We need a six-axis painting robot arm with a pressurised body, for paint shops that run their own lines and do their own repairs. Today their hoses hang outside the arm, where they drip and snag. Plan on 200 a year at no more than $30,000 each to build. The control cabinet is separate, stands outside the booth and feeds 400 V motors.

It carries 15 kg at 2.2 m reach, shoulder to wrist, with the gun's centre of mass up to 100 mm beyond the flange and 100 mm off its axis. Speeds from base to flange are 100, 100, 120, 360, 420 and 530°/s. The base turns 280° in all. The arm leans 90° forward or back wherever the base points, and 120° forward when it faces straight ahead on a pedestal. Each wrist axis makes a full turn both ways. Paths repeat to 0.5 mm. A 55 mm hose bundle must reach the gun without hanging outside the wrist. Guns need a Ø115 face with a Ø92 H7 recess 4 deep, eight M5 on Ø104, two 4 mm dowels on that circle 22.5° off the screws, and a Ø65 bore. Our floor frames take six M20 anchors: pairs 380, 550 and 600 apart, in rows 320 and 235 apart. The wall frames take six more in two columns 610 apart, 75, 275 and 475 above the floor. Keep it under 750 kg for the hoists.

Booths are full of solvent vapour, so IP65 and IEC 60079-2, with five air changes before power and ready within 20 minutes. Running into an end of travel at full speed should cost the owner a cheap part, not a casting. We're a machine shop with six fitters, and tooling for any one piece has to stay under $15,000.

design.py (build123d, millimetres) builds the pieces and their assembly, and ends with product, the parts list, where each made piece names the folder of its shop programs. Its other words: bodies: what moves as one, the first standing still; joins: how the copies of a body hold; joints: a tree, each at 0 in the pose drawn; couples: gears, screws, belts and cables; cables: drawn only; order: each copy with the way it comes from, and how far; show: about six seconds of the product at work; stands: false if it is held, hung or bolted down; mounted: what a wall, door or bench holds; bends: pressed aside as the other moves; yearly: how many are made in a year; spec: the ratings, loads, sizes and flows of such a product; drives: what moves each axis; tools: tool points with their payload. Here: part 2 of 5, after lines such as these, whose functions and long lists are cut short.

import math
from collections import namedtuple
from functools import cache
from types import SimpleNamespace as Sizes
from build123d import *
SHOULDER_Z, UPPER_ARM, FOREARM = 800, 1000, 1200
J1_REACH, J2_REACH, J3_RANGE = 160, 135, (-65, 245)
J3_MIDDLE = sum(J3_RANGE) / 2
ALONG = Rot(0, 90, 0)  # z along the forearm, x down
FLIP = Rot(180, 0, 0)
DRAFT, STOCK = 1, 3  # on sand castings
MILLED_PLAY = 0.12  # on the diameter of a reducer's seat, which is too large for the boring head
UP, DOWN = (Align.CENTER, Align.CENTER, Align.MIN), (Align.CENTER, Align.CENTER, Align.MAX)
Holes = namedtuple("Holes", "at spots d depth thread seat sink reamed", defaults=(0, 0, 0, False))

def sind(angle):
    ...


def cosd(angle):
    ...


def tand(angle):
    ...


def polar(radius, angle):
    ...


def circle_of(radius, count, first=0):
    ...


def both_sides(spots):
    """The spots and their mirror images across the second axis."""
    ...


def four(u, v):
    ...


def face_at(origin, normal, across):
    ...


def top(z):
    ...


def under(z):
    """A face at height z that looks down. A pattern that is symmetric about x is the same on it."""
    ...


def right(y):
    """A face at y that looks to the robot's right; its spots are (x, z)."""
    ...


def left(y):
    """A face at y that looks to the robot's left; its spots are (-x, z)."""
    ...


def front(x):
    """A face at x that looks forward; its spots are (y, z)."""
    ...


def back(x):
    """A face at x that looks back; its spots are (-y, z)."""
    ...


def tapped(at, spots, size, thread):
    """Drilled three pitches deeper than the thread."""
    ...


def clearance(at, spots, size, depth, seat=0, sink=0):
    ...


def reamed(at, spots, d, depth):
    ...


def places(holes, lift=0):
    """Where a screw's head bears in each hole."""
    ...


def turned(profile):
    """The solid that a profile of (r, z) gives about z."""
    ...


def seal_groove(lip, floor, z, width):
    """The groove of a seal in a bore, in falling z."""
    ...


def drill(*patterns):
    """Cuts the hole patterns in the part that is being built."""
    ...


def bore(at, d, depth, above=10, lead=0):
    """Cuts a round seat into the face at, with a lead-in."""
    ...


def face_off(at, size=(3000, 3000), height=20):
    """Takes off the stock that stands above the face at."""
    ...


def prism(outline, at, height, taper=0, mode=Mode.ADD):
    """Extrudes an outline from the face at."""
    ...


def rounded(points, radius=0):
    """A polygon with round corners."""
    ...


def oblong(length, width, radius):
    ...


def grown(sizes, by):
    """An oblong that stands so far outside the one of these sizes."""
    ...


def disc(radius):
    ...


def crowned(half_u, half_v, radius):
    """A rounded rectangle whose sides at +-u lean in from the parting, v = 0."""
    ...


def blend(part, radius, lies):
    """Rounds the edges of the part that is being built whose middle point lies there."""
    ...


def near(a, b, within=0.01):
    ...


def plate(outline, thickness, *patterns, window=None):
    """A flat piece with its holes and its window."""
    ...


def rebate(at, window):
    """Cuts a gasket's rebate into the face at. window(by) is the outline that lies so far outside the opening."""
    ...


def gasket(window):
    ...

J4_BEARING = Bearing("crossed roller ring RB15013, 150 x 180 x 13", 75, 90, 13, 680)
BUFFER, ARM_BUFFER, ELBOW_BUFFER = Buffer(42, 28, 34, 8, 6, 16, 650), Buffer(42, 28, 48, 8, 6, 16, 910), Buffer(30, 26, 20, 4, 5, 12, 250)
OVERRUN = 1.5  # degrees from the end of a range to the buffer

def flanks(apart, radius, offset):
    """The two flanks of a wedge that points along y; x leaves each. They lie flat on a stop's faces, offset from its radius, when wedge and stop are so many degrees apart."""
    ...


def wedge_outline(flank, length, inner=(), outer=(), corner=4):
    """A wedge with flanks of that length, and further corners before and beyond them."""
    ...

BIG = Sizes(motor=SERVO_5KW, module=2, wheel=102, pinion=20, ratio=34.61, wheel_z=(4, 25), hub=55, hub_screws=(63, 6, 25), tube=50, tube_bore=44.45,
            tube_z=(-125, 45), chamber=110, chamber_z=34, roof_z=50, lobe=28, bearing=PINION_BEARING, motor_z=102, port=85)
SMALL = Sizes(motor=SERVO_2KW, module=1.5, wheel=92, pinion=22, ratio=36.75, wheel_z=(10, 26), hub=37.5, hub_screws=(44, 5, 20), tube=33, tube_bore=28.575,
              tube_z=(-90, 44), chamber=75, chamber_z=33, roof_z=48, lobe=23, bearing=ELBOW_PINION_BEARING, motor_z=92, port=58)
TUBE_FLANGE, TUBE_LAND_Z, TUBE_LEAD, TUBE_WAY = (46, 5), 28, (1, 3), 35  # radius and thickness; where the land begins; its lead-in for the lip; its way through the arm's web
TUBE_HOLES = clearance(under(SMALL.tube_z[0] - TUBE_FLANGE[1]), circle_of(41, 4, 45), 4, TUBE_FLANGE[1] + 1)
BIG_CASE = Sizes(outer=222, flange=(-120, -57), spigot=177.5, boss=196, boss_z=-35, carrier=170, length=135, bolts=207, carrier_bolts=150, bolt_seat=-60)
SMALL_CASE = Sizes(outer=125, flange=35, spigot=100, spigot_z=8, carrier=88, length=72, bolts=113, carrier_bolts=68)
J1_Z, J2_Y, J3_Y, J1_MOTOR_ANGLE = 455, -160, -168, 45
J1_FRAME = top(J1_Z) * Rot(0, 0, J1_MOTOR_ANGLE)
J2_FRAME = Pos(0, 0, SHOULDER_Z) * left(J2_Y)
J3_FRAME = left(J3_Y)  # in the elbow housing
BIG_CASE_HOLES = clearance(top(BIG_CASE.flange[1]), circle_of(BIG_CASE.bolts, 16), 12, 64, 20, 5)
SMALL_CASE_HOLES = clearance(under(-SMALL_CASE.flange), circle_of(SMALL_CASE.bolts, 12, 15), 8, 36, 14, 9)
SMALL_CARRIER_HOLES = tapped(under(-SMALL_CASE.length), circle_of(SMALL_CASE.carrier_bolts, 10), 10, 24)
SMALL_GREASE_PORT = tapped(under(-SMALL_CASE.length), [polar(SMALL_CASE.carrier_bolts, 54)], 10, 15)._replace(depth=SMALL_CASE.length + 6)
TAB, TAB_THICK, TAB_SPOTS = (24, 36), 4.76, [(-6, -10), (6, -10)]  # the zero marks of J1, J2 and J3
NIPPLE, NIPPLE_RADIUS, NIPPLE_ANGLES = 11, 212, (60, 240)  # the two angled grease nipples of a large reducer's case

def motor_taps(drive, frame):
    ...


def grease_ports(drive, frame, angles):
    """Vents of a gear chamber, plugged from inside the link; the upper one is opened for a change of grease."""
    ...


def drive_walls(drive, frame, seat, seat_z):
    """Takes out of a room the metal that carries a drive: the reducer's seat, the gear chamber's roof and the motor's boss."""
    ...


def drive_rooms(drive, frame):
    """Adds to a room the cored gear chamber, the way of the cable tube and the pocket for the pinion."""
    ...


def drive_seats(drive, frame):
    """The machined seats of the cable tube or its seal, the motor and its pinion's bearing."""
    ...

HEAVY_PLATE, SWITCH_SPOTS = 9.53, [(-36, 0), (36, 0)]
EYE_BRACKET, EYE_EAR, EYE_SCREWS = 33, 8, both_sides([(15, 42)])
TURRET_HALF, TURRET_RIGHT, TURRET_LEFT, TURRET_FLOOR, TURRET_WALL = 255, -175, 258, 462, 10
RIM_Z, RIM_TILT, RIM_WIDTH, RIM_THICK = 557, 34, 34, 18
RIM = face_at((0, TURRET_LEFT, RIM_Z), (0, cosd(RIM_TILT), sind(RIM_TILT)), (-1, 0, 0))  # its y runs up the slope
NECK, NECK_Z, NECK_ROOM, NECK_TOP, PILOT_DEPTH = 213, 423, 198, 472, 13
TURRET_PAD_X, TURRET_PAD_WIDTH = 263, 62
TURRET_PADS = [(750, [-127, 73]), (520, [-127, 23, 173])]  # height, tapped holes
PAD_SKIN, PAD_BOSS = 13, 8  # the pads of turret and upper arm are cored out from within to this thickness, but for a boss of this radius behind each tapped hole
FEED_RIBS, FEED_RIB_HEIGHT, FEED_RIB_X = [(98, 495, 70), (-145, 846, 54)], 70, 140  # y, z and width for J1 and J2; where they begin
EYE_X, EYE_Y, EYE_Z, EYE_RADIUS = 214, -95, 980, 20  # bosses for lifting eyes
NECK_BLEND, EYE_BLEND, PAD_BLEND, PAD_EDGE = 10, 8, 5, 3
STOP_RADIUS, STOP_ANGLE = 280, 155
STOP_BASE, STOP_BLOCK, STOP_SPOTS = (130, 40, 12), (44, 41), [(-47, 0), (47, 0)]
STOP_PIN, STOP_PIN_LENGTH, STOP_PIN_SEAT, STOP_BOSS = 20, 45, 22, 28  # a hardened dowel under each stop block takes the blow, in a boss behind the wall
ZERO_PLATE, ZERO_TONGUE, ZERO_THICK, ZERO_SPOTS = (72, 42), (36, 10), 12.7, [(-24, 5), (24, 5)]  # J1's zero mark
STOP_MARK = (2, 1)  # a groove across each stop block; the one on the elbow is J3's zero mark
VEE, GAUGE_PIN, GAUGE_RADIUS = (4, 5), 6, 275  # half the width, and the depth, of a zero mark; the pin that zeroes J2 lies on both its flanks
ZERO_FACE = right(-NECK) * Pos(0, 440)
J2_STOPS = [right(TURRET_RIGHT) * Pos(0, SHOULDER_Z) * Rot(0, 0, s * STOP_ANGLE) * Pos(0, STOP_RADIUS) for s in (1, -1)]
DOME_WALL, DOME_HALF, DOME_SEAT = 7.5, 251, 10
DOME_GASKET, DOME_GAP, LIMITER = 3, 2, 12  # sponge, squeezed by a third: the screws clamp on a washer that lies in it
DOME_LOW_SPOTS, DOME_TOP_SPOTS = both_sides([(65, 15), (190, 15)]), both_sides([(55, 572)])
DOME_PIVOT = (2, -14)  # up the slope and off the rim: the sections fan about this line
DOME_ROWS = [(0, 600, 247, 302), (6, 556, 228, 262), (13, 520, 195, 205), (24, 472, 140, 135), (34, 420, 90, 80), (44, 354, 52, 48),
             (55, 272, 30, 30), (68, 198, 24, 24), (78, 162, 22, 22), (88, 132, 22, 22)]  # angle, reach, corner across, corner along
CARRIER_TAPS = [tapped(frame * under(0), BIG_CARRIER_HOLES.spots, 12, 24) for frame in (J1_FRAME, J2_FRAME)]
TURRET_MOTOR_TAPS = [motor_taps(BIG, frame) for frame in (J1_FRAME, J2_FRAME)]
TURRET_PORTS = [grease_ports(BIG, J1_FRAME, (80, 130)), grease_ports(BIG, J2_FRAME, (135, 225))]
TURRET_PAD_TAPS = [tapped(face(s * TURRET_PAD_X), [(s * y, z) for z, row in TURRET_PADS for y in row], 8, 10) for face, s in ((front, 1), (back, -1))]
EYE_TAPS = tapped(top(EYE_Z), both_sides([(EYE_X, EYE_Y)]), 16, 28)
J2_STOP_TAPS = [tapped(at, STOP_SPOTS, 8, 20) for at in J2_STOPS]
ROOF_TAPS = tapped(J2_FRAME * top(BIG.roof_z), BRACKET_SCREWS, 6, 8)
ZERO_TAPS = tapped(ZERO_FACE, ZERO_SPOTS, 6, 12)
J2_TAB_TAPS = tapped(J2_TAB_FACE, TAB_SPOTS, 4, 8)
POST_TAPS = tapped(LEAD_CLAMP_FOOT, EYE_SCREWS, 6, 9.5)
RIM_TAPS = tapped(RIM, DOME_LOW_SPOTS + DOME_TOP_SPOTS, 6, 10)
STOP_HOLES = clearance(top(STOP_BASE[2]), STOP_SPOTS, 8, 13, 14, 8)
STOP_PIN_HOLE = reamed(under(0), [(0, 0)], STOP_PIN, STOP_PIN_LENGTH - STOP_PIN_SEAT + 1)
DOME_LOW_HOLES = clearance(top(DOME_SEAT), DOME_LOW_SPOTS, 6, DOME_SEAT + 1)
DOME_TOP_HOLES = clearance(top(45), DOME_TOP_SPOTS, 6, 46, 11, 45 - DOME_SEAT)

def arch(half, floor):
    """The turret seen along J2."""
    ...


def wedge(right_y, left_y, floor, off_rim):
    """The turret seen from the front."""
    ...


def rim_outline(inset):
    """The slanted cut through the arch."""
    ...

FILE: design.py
@cache
def turret_outside():
    lean = TURRET_HALF * tand(DRAFT)
    with BuildPart() as part:
        for way in (1, -1):
            prism(wedge(TURRET_RIGHT - lean - 1.5, TURRET_LEFT + lean, TURRET_FLOOR - lean, lean + 1.5), front(0), way * (TURRET_HALF + 5), DRAFT)
        prism(arch(TURRET_HALF, 400), right(300), 600, mode=Mode.INTERSECT)
        low = [e for e in part.edges() if abs(e.center().X) > 1 and e.bounding_box().max.Z < TURRET_FLOOR + 2 and e.center().Y > TURRET_RIGHT + 10]
        upright = [e for e in part.edges().filter_by(Axis.Z) if abs(e.center().X) > 1 and e.center().Y > 0]
        fillet(low + upright, 12)
        rough_z = NECK_Z - 1.5
        with BuildPart(mode=Mode.PRIVATE) as neck:
            prism(disc(NECK + 1), top(rough_z - lean), NECK_TOP - rough_z + lean)
            for way in (1, -1):
                with BuildPart(mode=Mode.PRIVATE) as half:
                    prism(rounded([(-230, rough_z - lean), (230, rough_z - lean), (230, NECK_TOP), (-230, NECK_TOP)]), front(0), way * 220, DRAFT)
                    prism(disc(NECK), top(400), 100, mode=Mode.INTERSECT)
                    prism(rounded([(-NECK - STOCK, NECK_Z + 1), (-190, NECK_Z + 1), (-190, NECK_TOP - 3), (-NECK - STOCK, NECK_TOP - 3)]), front(0), way * 42, DRAFT + 0.5)
                add(half.part, mode=Mode.REPLACE if way > 0 else Mode.ADD)
        add(neck.part)
        blend(part, NECK_BLEND, lambda p: near(math.hypot(p.X, p.Y), NECK) and near(p.Z, TURRET_FLOOR, 2) and p.Y > 0)
        for face, s in ((front, 1), (back, -1)):
            for z, row in TURRET_PADS:
                at = face(s * (TURRET_HALF - 2)) * Pos(s * (row[0] + row[-1]) / 2, z)
                prism(oblong(row[-1] - row[0] + TURRET_PAD_WIDTH + 8, TURRET_PAD_WIDTH + 4, 40), at, TURRET_PAD_X - TURRET_HALF + 2, 20)
            with BuildPart(mode=Mode.PRIVATE) as eye:
                with BuildSketch(Pos(s * EYE_X, EYE_Y, EYE_Z + 5)):
                    Circle(EYE_RADIUS)
                    with Locations((-s * 80, 0)):
                        Circle(EYE_RADIUS + 4)
                    make_hull()
                extrude(amount=-127)
                with Locations(Pos(s * EYE_X, 0, EYE_Z) * Rot(0, s * 2, 0)):
                    Box(400, 400, 20, align=UP, mode=Mode.SUBTRACT)
            add(eye.part)
        blend(part, EYE_BLEND, lambda p: near(math.hypot(p.X, p.Z - SHOULDER_Z), TURRET_HALF) and near(p.Y, EYE_Y, EYE_RADIUS + 5) and SHOULDER_Z < p.Z < EYE_Z)
        blend(part, PAD_EDGE, lambda p: near(abs(p.X), TURRET_PAD_X))
        blend(part, PAD_BLEND, lambda p: near(abs(p.X), TURRET_HALF) and any(near(p.Z, z, TURRET_PAD_WIDTH / 2 + 3) and row[0] - 40 < p.Y < row[-1] + 40 for z, row in TURRET_PADS))
    return part.part


@cache
def turret_room():
    inner = TURRET_HALF - TURRET_WALL
    with BuildPart() as part:
        prism(wedge(TURRET_RIGHT + TURRET_WALL + 2, TURRET_LEFT - TURRET_WALL, TURRET_FLOOR + TURRET_WALL, -RIM_THICK), front(-300), 600)
        prism(arch(inner, 400), right(300), 600, mode=Mode.INTERSECT)
        fillet([e for e in part.edges() if e.bounding_box().max.Z < RIM_Z], 8)
        prism(rim_outline(RIM_WIDTH), RIM * top(-RIM_THICK - 2), RIM_THICK + 12)
        for face, s in ((front, 1), (back, -1)):
            for z, row in TURRET_PADS:
                at, width = face(s * inner) * Pos(s * (row[0] + row[-1]) / 2, z), TURRET_PAD_WIDTH - 10
                prism(oblong(row[-1] - row[0] + width, width, width / 2), at, TURRET_PAD_X - PAD_SKIN - inner, 20)
                for y in row:
                    prism(disc(PAD_BOSS), face(s * inner) * Pos(s * y, z), TURRET_WALL, -20, Mode.SUBTRACT)
        for frame in (J1_FRAME, J2_FRAME):
            drive_walls(BIG, frame, BIG_CASE.carrier + 12, 37)
        prism(disc(NECK - 4), top(TURRET_FLOOR), 18, mode=Mode.SUBTRACT)
        for y, z, width in FEED_RIBS:
            prism(oblong(width, FEED_RIB_HEIGHT, 8), front(FEED_RIB_X) * Pos(y, z), TURRET_HALF - FEED_RIB_X, mode=Mode.SUBTRACT)
        for at in J2_STOPS:
            prism(oblong(*STOP_BASE[:2], STOP_BASE[1] / 2), at * top(-STOP_BOSS), STOP_BOSS - TURRET_WALL, -20, Mode.SUBTRACT)
        for frame in (J1_FRAME, J2_FRAME):
            drive_rooms(BIG, frame)
            prism(disc(BIG_CASE.carrier - STOCK), frame * top(-STOCK), -13)
        prism(disc(NECK_ROOM), top(J1_Z - PILOT_DEPTH), NECK_Z - 1 - J1_Z + PILOT_DEPTH)
    return part.part


def make_turret():
    with BuildPart() as part:
        add(turret_outside())
        add(turret_room(), mode=Mode.SUBTRACT)
        face_off(RIM)
        face_off(under(NECK_Z))
        face_off(right(TURRET_RIGHT) * Pos(0, NECK_TOP + 350), (600, 700), 10)
        face_off(ZERO_FACE, (90, 70), 10)
        bore(J1_FRAME * under(-PILOT_DEPTH), 2 * BIG_CASE.carrier + MILLED_PLAY, PILOT_DEPTH, 1, 1)
        bore(J2_FRAME * under(TURRET_RIGHT - J2_Y), 2 * BIG_CASE.carrier + MILLED_PLAY, J2_Y - TURRET_RIGHT, 1, 1)
        for frame in (J1_FRAME, J2_FRAME):
            drive_seats(BIG, frame)
        for at in J2_STOPS:
            bore(at, STOP_PIN, STOP_PIN_SEAT, 1)
        drill(*CARRIER_TAPS, *TURRET_MOTOR_TAPS, *TURRET_PORTS, *TURRET_PAD_TAPS, *J2_STOP_TAPS, EYE_TAPS, ZERO_TAPS, J2_TAB_TAPS, RIM_TAPS, ROOF_TAPS, POST_TAPS)
    return part.part


def dome_body(wall):
    """A loft through sections that fan from the rim's plane to the low wall."""
    sections = []
    for k, (angle, reach, across, along) in enumerate(DOME_ROWS):
        before, after = DOME_ROWS[max(k - 1, 0)], DOME_ROWS[min(k + 1, len(DOME_ROWS) - 1)]
        thick = wall * math.hypot(1, (after[1] - before[1]) / math.radians(after[0] - before[0]) / reach)
        reach, lean = reach - thick, sind(angle) * tand(3)
        half, b = DOME_HALF - wall - lean * reach, along - min(thick, along / 4)
        flat, knee = max(DOME_HALF - across - lean * reach, 3), (DOME_HALF - wall - lean * (reach - b), reach - b)
        with BuildLine(Plane((0, *DOME_PIVOT), x_dir=(1, 0, 0), z_dir=(0, -sind(angle), cosd(angle)))) as section:
            foot = (DOME_HALF - wall, 4)
            for s in (1, -1):
                Line((s * foot[0], foot[1]), (s * knee[0], knee[1]))
                Bezier((s * knee[0], knee[1]), (s * (knee[0] - 0.55 * b * lean), knee[1] + 0.55 * b), (s * (flat + 0.55 * (half - flat)), reach), (s * flat, reach))
            Line((flat, reach), (-flat, reach))
            Line(foot, (-foot[0], foot[1]))
        sections.append(section.wire())
    return Solid.make_loft(sections)


@cache
def dome_outside():
    with BuildPart() as part:
        add(dome_body(0))
        face_off(under(-STOCK), height=40)
        for u, v in DOME_LOW_SPOTS:  # notches for the low screws
            prism(oblong(70, 24, 12), Pos(u, v - 23, DOME_SEAT) * Rot(0, 0, 90), 140, -3, Mode.SUBTRACT)
    return part.part


@cache
def dome_room():
    with BuildPart() as part:
        add(dome_body(DOME_WALL))
        face_off(under(-STOCK - 2), height=40)
        face_off(face_at((0, DOME_PIVOT[0] + DOME_WALL + 0.5, DOME_PIVOT[1]), (0, -cosd(2), sind(2)), (1, 0, 0)), height=40)
        for u, v in DOME_LOW_SPOTS:
            prism(oblong(70 + 2 * DOME_WALL, 24 + 2 * DOME_WALL, 17), Pos(u, v - 23, -10) * Rot(0, 0, 90), 170, -3, Mode.SUBTRACT)
        for u, v in DOME_TOP_SPOTS:
            prism(oblong(60, 22, 11), Pos(u, v + 19, -10) * Rot(0, 0, 90), 70, -3, Mode.SUBTRACT)
    return part.part


def make_dome():
    with BuildPart() as part:
        add(dome_outside())
        add(dome_room(), mode=Mode.SUBTRACT)
        face_off(under(0))
        drill(DOME_LOW_HOLES, DOME_TOP_HOLES)
    return part.part


def make_dome_gasket():
    return plate(rim_outline(1), DOME_GASKET, Holes(top(DOME_GASKET), RIM_TAPS.spots, LIMITER + 0.5, 4), window=rim_outline(RIM_WIDTH))


def make_stop_block():
    with BuildPart() as part:
        prism(oblong(*STOP_BASE[:2], STOP_BASE[1] / 2), top(0), STOP_BASE[2])
        prism(oblong(STOP_BLOCK[0], STOP_BASE[1], 3), top(0), STOP_BLOCK[1])
        with Locations(top(STOP_BLOCK[1])):
            Box(STOP_MARK[0], STOP_BASE[1], STOP_MARK[1], align=DOWN, mode=Mode.SUBTRACT)
        drill(STOP_HOLES, STOP_PIN_HOLE)
    return part.part


def notched(width, height, tongue=None):
    """A small plate with a vee in its upper edge, or in a tongue on it, by which an axis is set to zero."""
    u, v = width / 2, height / 2
    shoulder = [(u, v - tongue[1]), (tongue[0] / 2, v - tongue[1]), (tongue[0] / 2, v)] if tongue else [(u, v)]
    half = [(u, -v), *shoulder, (VEE[0], v)]
    return rounded([*half, (0, v - VEE[1]), *[(-u, v) for u, v in half[::-1]]], 1)


ZERO_HOLES = clearance(top(ZERO_THICK), [(u, -v) for u, v in ZERO_SPOTS], 6, ZERO_THICK + 3, 11, 6.5)
TAB_HOLES = clearance(top(TAB_THICK), TAB_SPOTS, 4, 6)


def make_zero_plate():
    return plate(notched(*ZERO_PLATE, ZERO_TONGUE), ZERO_THICK, ZERO_HOLES)


def make_zero_tab():
    return plate(notched(*TAB), TAB_THICK, TAB_HOLES)


# ---------------------------------------------------------------- upper arm (its own frame: z along it, J2 at the origin)
HUB, HEAD, ARM_TAPER, ARM_BLEND, ARM_EDGE, HUB_EDGE = 237, 136, 4.6, 420, 10, 5
ARM_OUT, ARM_PARTING, ARM_IN, HUB_IN, HEAD_IN, ARM_LAND, ARM_WALL = -373, -292, -219, -178, -205, -377.5, 9
J2_SEAT, J2_WEB = J2_Y + BIG_CASE.flange[0], -306
J3_SEAT, J3_WEB = J3_Y - SMALL_CASE.length, -258
HEAD_STEP = 0.2  # hub and head stand this far inside the arm's flanks
ARM_RIBS, ARM_RIB_TOP = (360, 460, 690), -285
HARNESS_Y, ARM_BRACKET, ARM_BRACKET_FOOT, ARM_BRACKET_SCREWS = -335, 36, (108, 12), 46  # the harness's clamp stands on the middle rib
COVER_THICK, COVER_RIM, CAP, CAP_THICK, CAP_HOLE = 6.35, 22, 60, 3.04, 40
CAP_SPOTS = circle_of(53, 6, 30)
CAP_BOSS = (5, 15)  # radius and depth of the metal behind each screw of the front cap
LOW_COVER_SPOTS = both_sides([(0, 228), (84, 228), (163, 222), (169, 108), *[polar(192, a) for a in (-10, -50, -90)]])
MID_COVER_SPOTS = both_sides([(0, 296), (91, 296), (0, 852), (91, 852), *[(162 - 6.4 * k, 343 + 90 * k) for k in range(6)]])
TOP_COVER_SPOTS = both_sides([(0, 890), (55, 890), (116, 892), (114, 953), *[(u, UPPER_ARM + v) for u, v in (polar(110, a) for a in (10, 49, 90))]])
ARM_PADS, ARM_PAD, ARM_PAD_SPOTS = (316, 752), (106, 30, 8), [(-30, 0), (30, 0)]  # along the arm; length, width, height
ARM_CAP_Z, ARM_PLUG_AT, ARM_TAB_AT = 508, (-240, 965), (-215, UPPER_ARM)
ARM_PLUG_BOSS = 23  # the metal under the plug and the zero mark
# A solid wedge at each end of the arm carries two buffers, and a rib behind it leads the blow into the arm's sides
J3_STOP_RADIUS, LUG_RIB, LUG_LAND = 165, (16, -262), 4  # the rib's width and edge; how far a flank reaches past its buffer
J2_LUG = Sizes(at=left(ARM_IN - 1), top=-189, buffer=ARM_BUFFER, root=[(42, 226)],
               flanks=flanks(STOP_ANGLE - J2_REACH - OVERRUN, STOP_RADIUS, STOP_BLOCK[0] / 2 + ARM_BUFFER.thick))
J3_LUG = Sizes(at=left(ARM_IN - 1) * Pos(0, UPPER_ARM) * Rot(0, 0, 180), top=-170, buffer=ELBOW_BUFFER, root=[(20, HEAD)],
               flanks=flanks(180 - J3_RANGE[1] + J3_MIDDLE - OVERRUN, J3_STOP_RADIUS, STOP_BLOCK[0] / 2 + ELBOW_BUFFER.thick))


def arm_side(z, y=ARM_PARTING, lift=0):
    """A place on the arm's front face; its spots are (y, along the arm)."""
    return Pos(0, y, UPPER_ARM) * Rot(0, -ARM_TAPER, 0) * front(HEAD + lift) * Pos(0, (z - UPPER_ARM) / cosd(ARM_TAPER))


def buffer_taps(lug):
    """In the middle of each buffer's seat on a lug's drafted flanks."""
    b, height = lug.buffer, lug.top - lug.at.position.Y - lug.buffer.wide / 2 - 1
    return [tapped(lug.at * flank * Rot(0, -DRAFT, 0) * front(0) * Pos(0, height), [(0, 0)], b.screw, b.screw_length - b.floor + 2) for flank in lug.flanks]


ARM_CAP_FACE = arm_side(ARM_CAP_Z, lift=0.2)
ARM_TAB_FACE = arm_side(ARM_TAB_AT[1], ARM_TAB_AT[0], (ARM_PARTING - ARM_TAB_AT[0]) * tand(DRAFT) - HEAD_STEP) * Rot(0, DRAFT, -90)
ARM_PAD_FACES = [turn * arm_side(z, turn_y * ARM_PARTING, ARM_PAD[2]) for turn, turn_y in ((Rot(0, 0, 0), 1), (Rot(0, 0, 180), -1)) for z in ARM_PADS]
ARM_CASE_TAPS = tapped(left(J2_SEAT), BIG_CASE_HOLES.spots, 12, J2_SEAT - J2_WEB + 4)
ARM_CARRIER_HOLES = clearance(right(J3_WEB) * Pos(0, UPPER_ARM), SMALL_CARRIER_HOLES.spots, 10, J3_SEAT - J3_WEB + 1)
ARM_COVER_TAPS = [tapped(right(ARM_LAND), spots, 5, 11) for spots in (LOW_COVER_SPOTS, MID_COVER_SPOTS, TOP_COVER_SPOTS)]
ARM_CAP_TAPS = tapped(ARM_CAP_FACE, circle_of(53, 6), 5, 10)
ARM_PAD_TAPS = [tapped(at, ARM_PAD_SPOTS, 8, 10) for at in ARM_PAD_FACES]
ARM_TAB_TAPS = tapped(ARM_TAB_FACE, TAB_SPOTS, 4, 8)
ARM_PLUG = tapped(arm_side(ARM_PLUG_AT[1], ARM_PLUG_AT[0]), [(0, 0)], 10, 12.5)  # a blind tapping for the user's fittings, plugged against paint
HUB_PLUG_Z = BIG_CASE.flange[1] + NIPPLE / 2
HUB_PLUGS = [tapped(left(J2_Y) * Rot(0, 0, angle) * front(HUB - 1.5), [(0, HUB_PLUG_Z)], 12, 17) for angle in NIPPLE_ANGLES]  # over the J2 reducer's nipples
ARM_EARTH_TAP = tapped(ARM_CARRIER_HOLES.at, [polar(SMALL_CASE.carrier_bolts, -54)], 6, 12.5)
ARM_TUBE_TAPS = tapped(ARM_CARRIER_HOLES.at, TUBE_HOLES.spots, 4, 11)
ARM_GREASE_WAY = Holes(ARM_CARRIER_HOLES.at, [(-u, -v) for u, v in SMALL_GREASE_PORT.spots], 16, J3_SEAT - J3_WEB + 1)
J2_BUFFER_TAPS, J3_BUFFER_TAPS = buffer_taps(J2_LUG), buffer_taps(J3_LUG)
J2_GAUGE = reamed(left(J2_LUG.top), [(0, GAUGE_RADIUS)], GAUGE_PIN, 6)  # with the arm upright a pin goes through the zero mark's vee into it
RIB_TAPS = tapped(right(ARM_RIB_TOP) * Pos(0, ARM_RIBS[1]), both_sides([(ARM_BRACKET_SCREWS, 0)]), 4, 10)
ARM_BRACKET_HOLES = clearance(right(ARM_RIB_TOP - HARNESS_Y - ARM_BRACKET_FOOT[1]), both_sides([(ARM_BRACKET_SCREWS, HEAVY_PLATE / 2)]), 4, ARM_BRACKET_FOOT[1] + 3)
COVER_HOLES = [clearance(top(COVER_THICK), h.spots, 5, 7) for h in ARM_COVER_TAPS]
CAP_SEAT = Pos(0, UPPER_ARM, COVER_THICK)
CAP_TAPS = tapped(CAP_SEAT, CAP_SPOTS, 5, 9)
CAP_HOLES = clearance(top(CAP_THICK), CAP_SPOTS, 5, 4)
COVER_AT = right(ARM_LAND)


def keyhole(hub, corners, blend):
    """A round end at the origin, joined to straight flanks that end at corners, with a hollow blend."""
    with BuildSketch() as sketch:
        Circle(hub)
        add(rounded([*corners, *[(-u, v) for u, v in corners[::-1]]]))
        fillet([v for v in sketch.vertices() if abs(math.hypot(v.X, v.Y) - hub) < 0.01 and v.Y > 1], blend)
    return sketch.sketch


def arm_outline(inset):
    u, v = polar(HEAD - inset, ARM_TAPER)
    with BuildSketch() as sketch:
        add(keyhole(HUB - inset, [(u + (UPPER_ARM + v) * tand(ARM_TAPER), 0), (u, UPPER_ARM + v)], ARM_BLEND + inset))
        with Locations((0, UPPER_ARM)):
            Circle(HEAD - inset)
    return sketch.sketch


def low_cover_outline(inset=0):
    with BuildSketch() as sketch:
        add(keyhole(203 - inset, [(183 - inset, 0), (173 - inset, 238 - inset)], 300 + inset))
        fillet(sketch.vertices().group_by(Axis.Y)[-1], 16)
    return sketch.sketch


def mid_cover_outline(inset=0):
    return rounded([(s * (u - inset), v) for s, rows in ((1, ((176, 286 + inset), (135, 862 - inset))), (-1, ((135, 862 - inset), (176, 286 + inset)))) for u, v in rows], 22)


def top_cover_outline(inset=0):
    u, v = polar(121 - inset, 3)
    low = 880 + inset
    flank = u + (UPPER_ARM + v - low) * tand(3)
    with BuildSketch() as sketch:
        with BuildLine():
            Polyline((u, UPPER_ARM + v), (flank, low), (-flank, low), (-u, UPPER_ARM + v))
            ThreePointArc((-u, UPPER_ARM + v), (0, UPPER_ARM + 121 - inset), (u, UPPER_ARM + v))
        make_face()
        fillet(sketch.vertices().group_by(Axis.Y)[0], 14)
    return sketch.sketch


COVER_OUTLINES = (low_cover_outline, mid_cover_outline, top_cover_outline)
COVER_WINDOWS = [lambda by, outline=outline: outline(COVER_RIM - by) for outline in COVER_OUTLINES]


def cap_window(by):
    return disc(CAP_HOLE + by)

@cache
def arm_outside():
    with BuildPart() as part:
        prism(arm_outline(0), right(ARM_PARTING), ARM_PARTING - ARM_OUT, DRAFT)
        prism(arm_outline(0), right(ARM_PARTING), ARM_PARTING - ARM_IN, DRAFT)
        fillet(part.edges().group_by(Axis.Y)[0] + part.edges().group_by(Axis.Y)[-1], ARM_EDGE)
        foot = ARM_IN - ARM_EDGE - 2
        lean = (foot - ARM_PARTING) * tand(DRAFT) + HEAD_STEP
        prism(disc(HUB - lean), left(foot), HUB_IN - foot, DRAFT)
        fillet(part.edges().group_by(Axis.Y)[-1], HUB_EDGE)
        with BuildSketch(mode=Mode.PRIVATE) as head:
            add(arm_outline(lean))
            with Locations((0, UPPER_ARM)):
                Circle(HEAD + 6, mode=Mode.INTERSECT)
        prism(head.sketch, left(foot), HEAD_IN - foot, DRAFT)
        for outline in COVER_OUTLINES:
            prism(outline(-0.5), right(ARM_OUT + 1), ARM_OUT - ARM_LAND + 3, 3)
        face_off(ARM_TAB_FACE, (TAB[0] + 4, TAB[1] + 4), 1)
        for lug in (J2_LUG, J3_LUG):
            prism(wedge_outline(lug.flanks[0], lug.buffer.long + 2 * LUG_LAND, lug.root), lug.at, lug.top - lug.at.position.Y, DRAFT)
        prism(disc(CAP + 3), ARM_CAP_FACE * top(-3), 3 + 2, 30)
        for at in ARM_PAD_FACES:
            for way in (1, -1):
                prism(rounded([(-ARM_PAD[1] / 2 - 3, -12), (ARM_PAD[1] / 2 + 3, -12), (ARM_PAD[1] / 2, 0.5), (-ARM_PAD[1] / 2, 0.5)]), at * front(0), way * ARM_PAD[0] / 2, DRAFT)
    return part.part


@cache
def arm_room():
    with BuildPart() as part:
        prism(arm_outline(ARM_WALL + 1), right(ARM_IN - ARM_WALL), ARM_IN - ARM_OUT - 2 * ARM_WALL - 3)
        fillet(part.edges().group_by(Axis.Y)[-1], 6)
        prism(disc(HUB + 2), left(J2_WEB), 200, mode=Mode.SUBTRACT)
        prism(disc(SMALL_CASE.carrier + 14), left(J3_WEB - 2) * Pos(0, UPPER_ARM), 100, mode=Mode.SUBTRACT)
        for at in places(ARM_CAP_TAPS, -CAP_BOSS[1]):
            prism(disc(CAP_BOSS[0]), at, CAP_BOSS[1], -20, Mode.SUBTRACT)
        for at, taps in zip(ARM_PAD_FACES, ARM_PAD_TAPS):
            prism(oblong(ARM_PAD[0] - 14, ARM_PAD[1] - 14, 5), at * top(-PAD_SKIN), -ARM_PAD[2], -20)
            for boss in places(taps, -ARM_PAD[2] - ARM_WALL - 1):
                prism(disc(PAD_BOSS), boss, ARM_PAD[2] + 2, -5, Mode.SUBTRACT)
        prism(disc(CAP_HOLE), ARM_CAP_FACE * top(2), -20)
        prism(oblong(60, 70, 10), arm_side(ARM_TAB_AT[1] - 16, -230, -ARM_PLUG_BOSS), 30, mode=Mode.SUBTRACT)
        for z in ARM_RIBS:
            with Locations(left(ARM_RIB_TOP) * Pos(0, z)):
                Box(2 * HUB, ARM_WALL, 100, align=UP, mode=Mode.SUBTRACT)
        for lug in (J2_LUG, J3_LUG):
            with Locations(left(LUG_RIB[1]) * Pos(0, (lug.at * lug.flanks[0]).position.Z)):
                Box(2 * HUB, LUG_RIB[0], 100, align=UP, mode=Mode.SUBTRACT)
        for outline in COVER_OUTLINES:
            prism(outline(COVER_RIM), right(ARM_OUT + 20), 20 + ARM_OUT - ARM_LAND + 2)
        prism(disc(BIG_CASE.outer + 2), left(J2_SEAT + STOCK), HUB_IN - J2_SEAT - STOCK, -DRAFT)
        prism(disc(BIG_CASE.spigot - STOCK), left(J2_WEB - 5), 50)
        prism(disc(SMALL_CASE.carrier - STOCK), left(J3_SEAT + STOCK) * Pos(0, UPPER_ARM), HEAD_IN - J3_SEAT - STOCK)
        prism(disc(TUBE_WAY), left(J3_WEB - 5) * Pos(0, UPPER_ARM), 50)
    return part.part


def make_upper_arm():
    with BuildPart() as part:
        add(arm_outside())
        add(arm_room(), mode=Mode.SUBTRACT)
        face_off(COVER_AT)
        for window in COVER_WINDOWS:
            rebate(COVER_AT, window)
        bore(left(J2_SEAT), 2 * BIG_CASE.outer + 2, 0, STOCK + 1)
        bore(left(J2_SEAT), 2 * BIG_CASE.spigot + MILLED_PLAY, J2_SEAT - J2_WEB + 1, 1, 1)
        bore(left(HEAD_IN) * Pos(0, UPPER_ARM), 2 * SMALL_CASE.carrier + MILLED_PLAY, HEAD_IN - J3_SEAT, 1, 1)
        bore(ARM_CARRIER_HOLES.at, 2 * SMALL_CASE.carrier_bolts + 30, 0, STOCK)
        bore(ARM_CAP_FACE, 2 * CAP + 8, 0, 6)
        drill(ARM_CASE_TAPS, ARM_CARRIER_HOLES, *ARM_COVER_TAPS, ARM_CAP_TAPS, *ARM_PAD_TAPS, ARM_TAB_TAPS, ARM_PLUG, ARM_EARTH_TAP, RIB_TAPS, J2_GAUGE)
        drill(*HUB_PLUGS, ARM_TUBE_TAPS, ARM_GREASE_WAY, *J2_BUFFER_TAPS, *J3_BUFFER_TAPS)
    return part.part


def make_shoulder_cover():
    return plate(low_cover_outline(), COVER_THICK, COVER_HOLES[0])


def make_middle_cover():
    return plate(mid_cover_outline(), COVER_THICK, COVER_HOLES[1])


def make_head_cover():
    return plate(top_cover_outline(), COVER_THICK, COVER_HOLES[2], CAP_TAPS, window=Pos(0, UPPER_ARM) * cap_window(0))


def make_round_cap():
    with BuildPart() as part:
        prism(disc(CAP), top(0), CAP_THICK)
        rebate(under(0), cap_window)
        drill(CAP_HOLES)
    return part.part


def make_cap_gasket():
    return gasket(cap_window)


def make_shoulder_gasket():
    return gasket(COVER_WINDOWS[0])


def make_middle_gasket():
    return gasket(COVER_WINDOWS[1])


def make_head_gasket():
    return gasket(COVER_WINDOWS[2])


def arm_bracket_outline():
    """An eye on a foot, which stands on the rib's edge at +y."""
    rib, (length, height) = ARM_RIB_TOP - HARNESS_Y, ARM_BRACKET_FOOT
    with BuildSketch() as outline:
        Circle(ARM_BRACKET)
        Rectangle(2 * ARM_BRACKET, rib, align=(Align.CENTER, Align.MIN))
        with Locations((0, rib - height / 2)):
            Rectangle(length, height)
        fillet([v for v in outline.vertices() if v.Y > 1], 2)
    return outline.sketch


def make_arm_bracket():
    return plate(arm_bracket_outline(), HEAVY_PLATE, ARM_BRACKET_HOLES, window=disc(SMALL.tube_bore))


# ---------------------------------------------------------------- elbow housing (its own frame: x along the forearm, J3 at the origin)
ELBOW_BACK, ELBOW_FRONT, ELBOW_HIGH, ELBOW_LOW, ELBOW_KNEE, ELBOW_WALL = 265, 264, 184, 132, 150, 10
ELBOW_RIGHT, ELBOW_LEFT, ELBOW_ROOF = -150, 215, (-125, 100)
ELBOW_HUB, ELBOW_WINDOW, ELBOW_NOSE = 128, (196, 196, 10), (-132, 165)  # the nose: where the front face ends at each side
ELBOW_SLOPE = math.degrees(math.atan2(ELBOW_HIGH - ELBOW_LOW, ELBOW_FRONT - ELBOW_KNEE))
NOSE_EDGE, ROOF_EDGE, SLOPE_EDGE = 25, 15, 8
ELBOW_HATCH, ELBOW_HATCH_WINDOW, HATCH_THICK = (104, 222, 10), (64, 180, 12), 4.76
ELBOW_HATCH_SPOTS = [(u, v) for u in (-42, 42) for v in (-100, 0, 100)]
ELBOW_HATCH_FACES = [Pos((ELBOW_KNEE + ELBOW_FRONT) / 2, -8, s * (ELBOW_HIGH + ELBOW_LOW) / 2) * Rot(0, 90 - s * (90 - ELBOW_SLOPE), 0) * top(-1) for s in (1, -1)]
SIDE_COVER, SIDE_WINDOW, SIDE_THICK = (412, 240, 30), (368, 196, 20), 4.76
SIDE_SPOTS = [(u, v) for u in (-176, -88, 0, 88, 176) for v in (-109, 109)] + [(u, v) for u in (-195, 195) for v in (-45, 45)]
SIDE_FACE = left(ELBOW_LEFT) * Pos(2, 0)
ELBOW_PADS, ELBOW_PAD = (-25, 110), (170, 32, 4)
ELBOW_CROWN = 2  # what the draft adds to roof, floor and back at the parting
J3_STOP_Y = -156
J3_STOP = right(J3_STOP_Y) * Pos(J3_STOP_RADIUS, 0) * Rot(0, 0, 90)
MOTOR_PLATE, MOTOR_PLATE_Y, MOTOR_PLATE_THICK = (278, 260, 8), 23, 15
MOTOR_PLATE_SPOTS = [(y, z) for y in (-104, 0, 104, 148) for z in (-119, 119)] + [(148, -40), (148, 40)]
DOWEL, ROOT_DOWEL_SPOTS = 8, [(25, 118), (-25, -118)]  # two dowels pass the motor plate into the elbow and the forearm
DOWEL_SLOT, SLOT_DEEPER = (DOWEL + 1, DOWEL, DOWEL / 2), 2.5  # at both ends of the forearm the castings take the second dowel in a short slot, which points at the first

ELBOW_CASE_TAPS = tapped(J3_FRAME * under(0), SMALL_CASE_HOLES.spots, 8, 18)
ELBOW_MOTOR_TAPS = motor_taps(SMALL, J3_FRAME)
ELBOW_PORTS = grease_ports(SMALL, J3_FRAME, (135, 225))
ELBOW_EYE_TAPS = tapped(J3_FRAME * top(SMALL.roof_z) * Rot(0, 0, 90), EYE_SCREWS, 6, 8)
ELBOW_WALL_PORTS = tapped(right(ELBOW_RIGHT), [(-180, z) for z in (-75, 75)], 10, 14)  # for the leak test's gauge and air, plugged
ELBOW_FRONT_TAPS = tapped(front(ELBOW_FRONT), MOTOR_PLATE_SPOTS, 8, 16)
NOSE_DOWELS = reamed(front(ELBOW_FRONT), ROOT_DOWEL_SPOTS, DOWEL, 11)
ELBOW_HATCH_TAPS = [tapped(at, ELBOW_HATCH_SPOTS, 5, 9) for at in ELBOW_HATCH_FACES]
SIDE_TAPS = tapped(SIDE_FACE, SIDE_SPOTS, 5, 10)
J3_STOP_TAPS = tapped(J3_STOP, STOP_SPOTS, 8, 20)
ELBOW_HATCH_HOLES = clearance(top(HATCH_THICK), ELBOW_HATCH_SPOTS, 5, 6)
SIDE_HOLES = clearance(top(SIDE_THICK), SIDE_SPOTS, 5, 6)


def slot_place(dowels):
    """The second hole of a pair about the origin; x runs along the line between them."""
    u, v = dowels.spots[1]
    return dowels.at * Pos(u, v) * Rot(0, 0, math.degrees(math.atan2(v, u)))


def dowel_slot(dowels):
    """Cuts that slot in the part that is being built."""
    prism(oblong(*DOWEL_SLOT), slot_place(dowels), -dowels.depth - SLOT_DEEPER, mode=Mode.SUBTRACT)


def hatch_window(by):
    return grown(ELBOW_HATCH_WINDOW, by)


def side_window(by):
    return grown(SIDE_WINDOW, by)


def elbow_profile(inset, nose, slope_inset):
    """The housing seen along J3; nose is its front face."""
    high, r = ELBOW_HIGH - inset, ELBOW_BACK - inset
    slope_z = lambda x: ELBOW_HIGH - (x - ELBOW_KNEE) * tand(ELBOW_SLOPE) - slope_inset / cosd(ELBOW_SLOPE)
    knee, tail = ELBOW_KNEE + (slope_z(ELBOW_KNEE) - high) / tand(ELBOW_SLOPE), -math.sqrt(r * r - high * high)
    with BuildSketch() as sketch:
        with BuildLine():
            Polyline((tail, high), (knee, high), (nose, slope_z(nose)), (nose, -slope_z(nose)), (knee, -high), (tail, -high))
            ThreePointArc((tail, -high), (-r, 0), (tail, high))
        make_face()
        fillet(sketch.vertices().group_by(Axis.X)[0], 40 - inset)
    return sketch.sketch


def elbow_section(inset, left_y):
    """The housing seen from the front: its long edges are bevelled."""
    rows = [(ELBOW_RIGHT + inset, ELBOW_LOW - 4 - inset / 4), (ELBOW_ROOF[0] + 5 + inset, ELBOW_HIGH + 10 - inset / 4),
            (ELBOW_ROOF[1] - 22 - inset, ELBOW_HIGH + 10 - inset / 2), (left_y, ELBOW_LOW - 4 - inset * 0.6)]
    with BuildSketch() as sketch:
        add(rounded([*rows, *[(y, -z) for y, z in rows[::-1]]]))
        fillet(sketch.vertices().group_by(Axis.X)[0], 25 - inset)
    return sketch.sketch


def elbow_plan(inset):
    """The housing seen from above: its nose is bevelled at both sides."""
    (y0, y1), x, run = ELBOW_NOSE, ELBOW_FRONT - inset * math.sqrt(2), 100
    return rounded([(-300, y0 - run), (x - run, y0 - run), (x + 20, y0 + 20), (x + 20, y1 - 20), (x - run, y1 + run), (-300, y1 + run)])


def roof_pads(x, skin, pad, sunk, inset=0):
    """Adds a pad to the roof and to the floor of the link that is being built, rooted so far under its skin; or, inset by the wall, their hollows to its room."""
    reach, half = (size / 2 - 0.6 * inset for size in pad[:2])
    foot, crest = skin - sunk - inset, skin + pad[2] - inset
    for z, way in ((1, 1), (1, -1), (-1, 1), (-1, -1)):
        outline = rounded([(x - half - 4, z * foot), (x + half + 4, z * foot), (x + half, z * crest), (x - half, z * crest)])
        prism(outline, right(0), way * reach, DRAFT)


def elbow_pads(inset):
    for x in ELBOW_PADS:
        roof_pads(x, ELBOW_HIGH + ELBOW_CROWN, ELBOW_PAD, 7, inset)


@cache
def elbow_outside():
    with BuildPart() as part:
        for reach in (-ELBOW_RIGHT + 5, -ELBOW_LEFT - 10):
            prism(elbow_profile(-ELBOW_CROWN, ELBOW_FRONT + 5.5, -3.5), right(0), reach, DRAFT)
        prism(elbow_section(0, ELBOW_LEFT + 2), front(-300), 600, mode=Mode.INTERSECT)
        prism(elbow_plan(0), top(-200), 400, mode=Mode.INTERSECT)
        blend(part, NOSE_EDGE, lambda p: near(p.Y, ELBOW_RIGHT) and p.X > ELBOW_KNEE)
        blend(part, ROOF_EDGE, lambda p: near(abs(p.Z), ELBOW_HIGH, 2) and abs(p.X) < 50 and abs(p.Y) > 50)
        blend(part, SLOPE_EDGE, lambda p: near(abs(p.Z), (ELBOW_HIGH + ELBOW_LOW) / 2, 8) and p.X > ELBOW_KNEE and abs(p.Y) > 50)
        prism(disc(ELBOW_HUB + 1), right(ELBOW_RIGHT + 3), 3 + ELBOW_RIGHT - J3_Y + STOCK, 3)
        prism(oblong(STOP_BASE[0] + 50, STOP_BASE[1] + 16, 28), J3_STOP * top(J3_STOP_Y - ELBOW_RIGHT - 1), ELBOW_RIGHT - J3_STOP_Y + 3, 15)
        blend(part, PAD_BLEND, lambda p: near(p.Y, ELBOW_RIGHT) and near(p.X, J3_STOP_RADIUS, 29))
        elbow_pads(0)
    return part.part


@cache
def elbow_room():
    with BuildPart() as part:
        for reach in (-ELBOW_RIGHT + 5, -ELBOW_LEFT - 10):  # the core leans with the outside, so that roof, floor and back are even
            prism(elbow_profile(ELBOW_WALL - ELBOW_CROWN, ELBOW_FRONT, 0), right(0), reach, DRAFT)
        prism(elbow_profile(0, ELBOW_FRONT - 24, 15), right(ELBOW_LEFT + 10), 400, mode=Mode.INTERSECT)
        prism(elbow_section(ELBOW_WALL, ELBOW_LEFT - 15), front(-300), 600, mode=Mode.INTERSECT)
        prism(elbow_plan(ELBOW_WALL + 4), top(-200), 400, mode=Mode.INTERSECT)
        elbow_pads(ELBOW_WALL)  # cored out from within
        drive_walls(SMALL, J3_FRAME, ELBOW_HUB, 26)
        prism(oblong(*STOP_BASE[:2], STOP_BASE[1] / 2), J3_STOP * top(-STOP_BOSS), STOP_BOSS - ELBOW_WALL, -20, Mode.SUBTRACT)
        drive_rooms(SMALL, J3_FRAME)
        prism(disc(SMALL_CASE.spigot - STOCK), J3_FRAME * top(SMALL_CASE.spigot_z - 1), -SMALL_CASE.spigot_z - STOCK)
        prism(oblong(*SIDE_WINDOW), SIDE_FACE * top(2), -25)
        prism(oblong(*ELBOW_WINDOW), front(ELBOW_FRONT + 6), -35)
        for at in ELBOW_HATCH_FACES:
            prism(oblong(*ELBOW_HATCH_WINDOW), at * top(5), -22)
    return part.part


def make_elbow_housing():
    with BuildPart() as part:
        add(elbow_outside())
        add(elbow_room(), mode=Mode.SUBTRACT)
        for at in (front(ELBOW_FRONT), SIDE_FACE, right(J3_Y)):
            face_off(at)
        for at in ELBOW_HATCH_FACES:
            face_off(at, (150, 500), 12)
            rebate(at, hatch_window)
        rebate(SIDE_FACE, side_window)
        face_off(J3_STOP, (STOP_BASE[0] + 60, STOP_BASE[1] + 22), 5)
        bore(J3_STOP, STOP_PIN, STOP_PIN_SEAT, 1)
        bore(J3_FRAME * under(0), 2 * SMALL_CASE.spigot + MILLED_PLAY, SMALL_CASE.spigot_z + 1, 1, 1)
        drive_seats(SMALL, J3_FRAME)
        drill(ELBOW_CASE_TAPS, ELBOW_MOTOR_TAPS, ELBOW_PORTS, ELBOW_WALL_PORTS, ELBOW_EYE_TAPS, ELBOW_FRONT_TAPS, NOSE_DOWELS, *ELBOW_HATCH_TAPS, SIDE_TAPS, J3_STOP_TAPS)
        dowel_slot(NOSE_DOWELS)
    return part.part


def make_elbow_hatch():
    return plate(oblong(*ELBOW_HATCH), HATCH_THICK, ELBOW_HATCH_HOLES)


def make_elbow_hatch_gasket():
    return gasket(hatch_window)


def make_side_cover():
    return plate(oblong(*SIDE_COVER), SIDE_THICK, SIDE_HOLES)


def make_side_gasket():
    return gasket(side_window)


# ---------------------------------------------------------------- forearm (in the elbow's frame)
ROOT_X, ROOT_FLANGE, ROOT_NECK, BOX_X = ELBOW_FRONT + MOTOR_PLATE_THICK, 10, 20, 345
FOREARM_END, END_BAND, END_HALF, END_CORNER = 1000, 16, 102, 18
BOX_HALF, BOX_ROOT, BOX_END, BOX_CORNER, BOX_WALL = 96, 110, 99, 18, 7
ROOT_OUTLINE = [(113, 88), (78, 128), (-78, 128), (-113, 88), (-113, -88), (-78, -128), (78, -128), (113, -88)]
NECK_SECTION, ROOT_OPENING, END_OPENING = (184, 204, 20), (168, 182, 20), (150, 150, 20)
FOREARM_PADS, FOREARM_PAD = (572, 800), (120, 34, 5)
FOREARM_HATCH, FOREARM_WINDOW, FOREARM_HATCH_X, FOREARM_HATCH_SPOTS = (96, 150, 12), (60, 112, 10), 362, four(39, 50)
FOREARM_HATCH_FACES = [right(-BOX_HALF - 1) * Pos(FOREARM_HATCH_X, 0), left(BOX_HALF + 1) * Pos(-FOREARM_HATCH_X, 0)]
# The paint hoses enter on the left side, between two of the shafts, and run in a tube on the forearm's axis to the wrist
HOSE_BORE, HOSE_TUBE, HOSE_TUBE_X, SOCKET = 32.5, 35, 700, (39, 16)  # radii of the clear way and the tube; where the tube begins, in a socket of this radius and length
INLET, INLET_THICK, INLET_WINDOW, INLET_X = (258, 120, 14), 8, (220, 80, 12), 618
INLET_BEND, INLET_ANGLE, INLET_RUN, INLET_WALL, INLET_SPIGOT = 130, 50, 122, 3, 1
INLET_SPOTS = [(u, v) for u in (-114, -38, 38, 114) for v in (-52, 52)]
INLET_FACE = left(BOX_HALF + 1) * Pos(-INLET_X, 0)
INLET_SOCKET = Pos(INLET_X - HOSE_TUBE_X, 0, -BOX_HALF - 1) * Rot(0, -90, 0)  # in the inlet's frame, z toward the wrist
SOCKET_RING, SOCKET_GROOVE, SOCKET_RING_Z, SOCKET_PLAY = 2, (2.65, 1.6), 10, (0.25, 1.5)  # its O-ring's cord, groove and place; the tube's play across and along
ROOT_SPOTS = [(y, z) for y in (-104, 104) for z in (-62, 0, 62)] + four(50, 118)
END_SPOTS, DOWEL_SPOTS = four(90, 66) + four(66, 90), [(84, 84), (-84, -84)]

# The three wrist drives stand in three corners of the box; their spots are (down, left) as in the wrist's frame.
# The ring gears get smaller toward the forearm, so that each passes the pinions in front of its own as the wrist goes on.
RING_MODULE, SHAFT_RADIUS, RING_TEETH = 1.5, 75, (83, 78, 73)
PINION_TEETH = [round(2 * SHAFT_RADIUS / RING_MODULE) - teeth for teeth in RING_TEETH]
SHAFT_ANGLES = (45, 135, 315)  # J4, J5, J6
SHAFT_SPOTS = [polar(SHAFT_RADIUS, a) for a in SHAFT_ANGLES]
GEARBOX = Sizes(body=40, length=88, spigot=60, circle=70, shaft=20, out=40, key=6, ratios=(10, 12, 12))
GEARBOX_SPOTS = [(u + du, v + dv) for u, v in SHAFT_SPOTS for du, dv in circle_of(GEARBOX.circle / 2, 4, 45)]
MOTOR_PLATE_AT = Pos(ELBOW_FRONT, 0, 0) * ALONG


def across_forearm(spots):
    """Spots (y, z) as they lie in the wrist's frame."""
    return [(-z, y) for y, z in spots]


ROOT_HOLES = clearance(back(ROOT_X), ROOT_SPOTS, 8, ROOT_FLANGE + 1)
ROOT_DOWELS = reamed(back(ROOT_X), [(-y, z) for y, z in ROOT_DOWEL_SPOTS], DOWEL, ROOT_FLANGE + 1)
END_TAPS = tapped(front(FOREARM_END), END_SPOTS, 8, 18)
END_DOWELS = reamed(front(FOREARM_END), DOWEL_SPOTS, DOWEL, 12)
FOREARM_HATCH_TAPS = [tapped(at, FOREARM_HATCH_SPOTS, 5, 12) for at in FOREARM_HATCH_FACES]
FOREARM_HATCH_HOLES = clearance(top(HATCH_THICK), FOREARM_HATCH_SPOTS, 5, 6)
INLET_TAPS = tapped(INLET_FACE, INLET_SPOTS, 5, 12)
INLET_HOLES = clearance(top(INLET_THICK), INLET_SPOTS, 5, INLET_THICK + 1)
MOTOR_PLATE_HOLES = clearance(top(MOTOR_PLATE_THICK), across_forearm(MOTOR_PLATE_SPOTS), 8, 16, 14, 8.5)
GEARBOX_HOLES = clearance(top(MOTOR_PLATE_THICK), GEARBOX_SPOTS, 6, 16, 11, 6.5)
ROOT_TAPS = tapped(top(MOTOR_PLATE_THICK), across_forearm(ROOT_SPOTS), 8, 18)
MOTOR_PLATE_DOWELS = reamed(top(MOTOR_PLATE_THICK), across_forearm(ROOT_DOWEL_SPOTS), DOWEL, MOTOR_PLATE_THICK + 1)
GEARBOX_WAY = 34  # the output shaft's way through the plate
PURGE_TAP = tapped(under(0), [polar(SHAFT_RADIUS, 135)], 6, 8)  # blind: it holds the purge tube's open end among the motors, in the fourth corner


def forearm_window(by):
    return grown(FOREARM_WINDOW, by)


def inlet_window(by):
    return grown(INLET_WINDOW, by)


FOREARM_LANDS = [*[(at, FOREARM_HATCH, forearm_window) for at in FOREARM_HATCH_FACES], (INLET_FACE, INLET, inlet_window)]


def box_section(x, half_y, half_z, corner):
    """A section across the forearm; top and bottom lean away from the parting."""
    return (front(x) * Rot(0, 0, 90) * crowned(half_z, half_y, corner)).face()


def forearm_pads(inset):
    for x in FOREARM_PADS:
        roof_pads(x, BOX_ROOT + (BOX_END - BOX_ROOT) * (x - BOX_X) / (FOREARM_END - END_BAND - 14 - BOX_X), FOREARM_PAD, 4, inset)


@cache
def forearm_outside():
    band = FOREARM_END - END_BAND
    with BuildPart() as part:
        loft([box_section(BOX_X - 6, BOX_HALF - 2, BOX_ROOT - 8, BOX_CORNER), box_section(BOX_X, BOX_HALF, BOX_ROOT, BOX_CORNER),
              box_section(band - 14, BOX_HALF, BOX_END, BOX_CORNER), box_section(band, END_HALF, END_HALF + 1, END_CORNER),
              box_section(FOREARM_END + 5, END_HALF, END_HALF + 1, END_CORNER)], ruled=True)
        loft([box_section(ROOT_X, BOX_HALF - 3, BOX_ROOT - 5, BOX_CORNER), box_section(BOX_X + 5, BOX_HALF - 3, BOX_ROOT - 5, BOX_CORNER)], ruled=True)
        with BuildPart(mode=Mode.PRIVATE) as flange:
            crown = [(y, z) for y, z in ROOT_OUTLINE]
            crown[2:2], crown[7:7] = [(0, ROOT_OUTLINE[1][1] + 1.5)], [(0, -ROOT_OUTLINE[1][1] - 1.5)]
            prism(rounded(crown), front(ROOT_X - 6), ROOT_FLANGE + 12)
        add(flange.part)
        for at, cover, _ in FOREARM_LANDS:
            prism(oblong(cover[0] + 2, cover[1] + 2, cover[2]), at * top(-6), 8, 3)
        forearm_pads(0)
        with BuildPart(mode=Mode.PRIVATE) as drafted:  # the faces across the forearm lean away from the parting too
            for way in (1, -1):
                prism(rounded([(ROOT_X - 4, -140), (FOREARM_END + 4, -140), (FOREARM_END + 4, 140), (ROOT_X - 4, 140)]), right(0), way * 120, DRAFT)
        add(drafted.part, mode=Mode.INTERSECT)
        with BuildPart(mode=Mode.PRIVATE) as slope:
            for way in (1, -1):
                prism(rounded([(ROOT_X + ROOT_FLANGE + 4, -150), (ROOT_X + ROOT_FLANGE + 15, -150), (ROOT_X + ROOT_FLANGE + 15, 150), (ROOT_X + ROOT_FLANGE + 4, 150)]), right(0), way * 120, -DRAFT)
            add(loft([box_section(ROOT_X, BOX_HALF - 3, BOX_ROOT - 5, BOX_CORNER), box_section(BOX_X, BOX_HALF - 3, BOX_ROOT - 5, BOX_CORNER)], ruled=True, mode=Mode.PRIVATE), mode=Mode.SUBTRACT)
        add(slope.part, mode=Mode.SUBTRACT)
    return part.part


@cache
def forearm_room():
    inner = lambda half_z: (2 * (BOX_HALF - BOX_WALL), 2 * (half_z - BOX_WALL - 1), BOX_CORNER - 4)
    rows = [(ROOT_X - 5, ROOT_OPENING), (BOX_X - 10, ROOT_OPENING), (BOX_X + 25, inner(BOX_ROOT)), (FOREARM_END - 60, inner(BOX_END + 0.5)),
            (FOREARM_END - 28, END_OPENING), (FOREARM_END + 5, END_OPENING)]
    with BuildPart() as part:
        loft([(front(x) * oblong(*sizes)).face() for x, sizes in rows], ruled=True)
        forearm_pads(BOX_WALL + 1)  # cored out from within
        for at, _, window in FOREARM_LANDS:
            prism(window(0), at * top(2), -25)
    return part.part


def make_forearm():
    with BuildPart() as part:
        add(forearm_outside())
        add(forearm_room(), mode=Mode.SUBTRACT)
        face_off(back(ROOT_X))
        face_off(front(FOREARM_END))
        with BuildSketch(front(ROOT_X + ROOT_FLANGE)):  # the neck behind the flange, where the screws' heads lie
            Rectangle(300, 300)
            add(oblong(*NECK_SECTION), mode=Mode.SUBTRACT)
        extrude(amount=ROOT_NECK, mode=Mode.SUBTRACT)
        for at, cover, window in FOREARM_LANDS:
            face_off(at, (cover[0] + 6, cover[1] + 6), 3)
            rebate(at, window)
        drill(ROOT_HOLES, ROOT_DOWELS, END_TAPS, END_DOWELS, *FOREARM_HATCH_TAPS, INLET_TAPS)
        dowel_slot(ROOT_DOWELS)
        dowel_slot(END_DOWELS)
    return part.part


def make_forearm_hatch():
    """It gives the way to the couplings."""
    return plate(oblong(*FOREARM_HATCH), HATCH_THICK, FOREARM_HATCH_HOLES)


def make_forearm_gasket():
    return gasket(forearm_window)


def make_inlet_gasket():
    return gasket(inlet_window)


def inlet_duct(radius):
    """It leaves the socket's floor along the forearm, bends to the left and runs out through the flange."""
    with BuildPart() as part:
        with BuildSketch():
            Circle(radius)
        revolve(axis=Axis((INLET_BEND, 0, 0), (0, -1, 0)), revolution_arc=INLET_ANGLE)
        prism(disc(radius), Pos(INLET_BEND, 0) * Rot(0, -INLET_ANGLE, 0) * Pos(-INLET_BEND, 0), -INLET_RUN)
    return part.part.moved(INLET_SOCKET)


def inlet_outside():
    """The flange, with a low spigot for the window, the duct and the socket's boss."""
    radius, length = SOCKET
    with BuildPart() as part:
        prism(oblong(*INLET), top(0), INLET_THICK)
        prism(inlet_window(-INLET_SPIGOT), top(0), -INLET_SPIGOT)
        add(inlet_duct(HOSE_BORE + INLET_WALL))
        with Locations(INLET_SOCKET):
            add(turned([(0, -3), (radius, -3, 2), (radius, length), (0, length)]))
    return part.part

def make_hose_inlet():
    """The conduit of the gun's hoses is clamped on its spout."""
    length, (width, depth), seat = SOCKET[1], SOCKET_GROOVE, HOSE_TUBE + SOCKET_PLAY[0]
    with BuildPart() as part:
        add(inlet_outside())
        add(inlet_duct(HOSE_BORE), mode=Mode.SUBTRACT)
        with Locations(INLET_SOCKET):
            add(turned([(0, length), (seat + 1, length), (seat, length - 1), *seal_groove(seat, HOSE_TUBE + depth, SOCKET_RING_Z, width), (seat, 0), (0, 0)]), mode=Mode.SUBTRACT)
        drill(INLET_HOLES)
    return part.part


def motor_plate_outline():
    return Pos(0, MOTOR_PLATE_Y) * oblong(MOTOR_PLATE[1], MOTOR_PLATE[0], MOTOR_PLATE[2])


def make_motor_plate():
    with BuildPart() as part:
        prism(motor_plate_outline(), top(0), MOTOR_PLATE_THICK)
        for u, v in SHAFT_SPOTS:
            bore(Pos(u, v, 0) * FLIP, GEARBOX.spigot, 4, 1, 0.5)
            bore(Pos(u, v, 0) * FLIP, GEARBOX_WAY, MOTOR_PLATE_THICK)
        drill(MOTOR_PLATE_HOLES, GEARBOX_HOLES, ROOT_TAPS, MOTOR_PLATE_DOWELS, PURGE_TAP)
    return part.part


# ---------------------------------------------------------------- wrist
# Pieces on J4 stand in the frame W4 (z along the forearm, 0 where J5 crosses), those on J5 in W5, those on J6 in W6.
# Each crossed roller ring is nipped: the piece that presses it is centred by a spigot, and stands clear of its housing.
NIP, SPIGOT = 0.2, 1.5
# Each bevel is set to its marked distance from the apex by a shim, which is measured out before its tube goes in. It is bought thicker than drawn, so it gives 0.3 either way.
# Where a gear clamps the bearings, a second shim behind them takes up the difference; the J5 and J6 rings follow across their gaps
SHIM, SHIM_BOUGHT, RING_GAP = 0.5, 0.8, 0.5
LINER, LINER_TIGHT = 35, 0.045  # radii: the gears' bores, and the interference of the liners in them
PLATE_Z, COLLAR_Z, CAP_Z, CAP_END = FOREARM_END - FOREARM, -175, -89, -73
COLLAR, COLLAR_CAP, COLLAR_FLANGE, COLLAR_ROOM, COLLAR_LIP, COLLAR_RIB, COLLAR_END = 102, 103.5, 14, 93, 84.5, 14, CAP_Z + SPIGOT
J4_SEAT_Z, NECK_END = CAP_Z - J4_BEARING.width, -99
CAP_LIP, FIRST_FACE = (92, -67), -62
J4_SEAL = Sizes(inner=80, outer=90, z=(-77, CAP_LIP[1]))
RING_Z = [(-143.5, -130), (-157, -145), (-171, -159)]  # the teeth of the J4, J5 and J6 ring gears
RING_TIPS, PINION_TIPS = ([RING_MODULE * (teeth + 2) / 2 for teeth in row] for row in (RING_TEETH, PINION_TEETH))
PINION_NECKS, PINION_SHOULDER, PINION_ROOM = (10.6, 12, 12), 12, 2.5
# The J4 pinion, which stands furthest from its bearing, runs in a second one at its tip, in a lug of the collar
TIP_Z, TIP_LUG, TIP_LUG_WAY, TIP_PLAY = RING_Z[0][1] + 2, 14, 64.5, 0.015  # the lug's face and half its width; its inner edge, which passes over the ring gears
# Each tube runs in two bearings. The front one lies close behind its bevel and locates it; a spacer stands between their outer rings
MIDDLE_SEATS, INNER_SEATS, RELIEF, SPACER_WALL = ((-66, -58), (-107, -99)), ((-58, -50), (-143, -135)), 0.05, 3
RING_PILOT, NOSE = 2, (39.8, 42.5, -183)  # the J6 gear's recess for its tube, and its hardened nose, which runs in a seal in the bearing plate
MIDDLE_END, INNER_END = RING_Z[1][1], RING_Z[2][1] - RING_PILOT
SNAP_WIDTH, SNAP_DEPTH, SNAP_OUT = 1.3, 0.9, 2.2  # flat wire retaining rings
SHOULDER = 2.5  # behind an inner ring; also the wall of the hardened sleeves on which the outer seals run
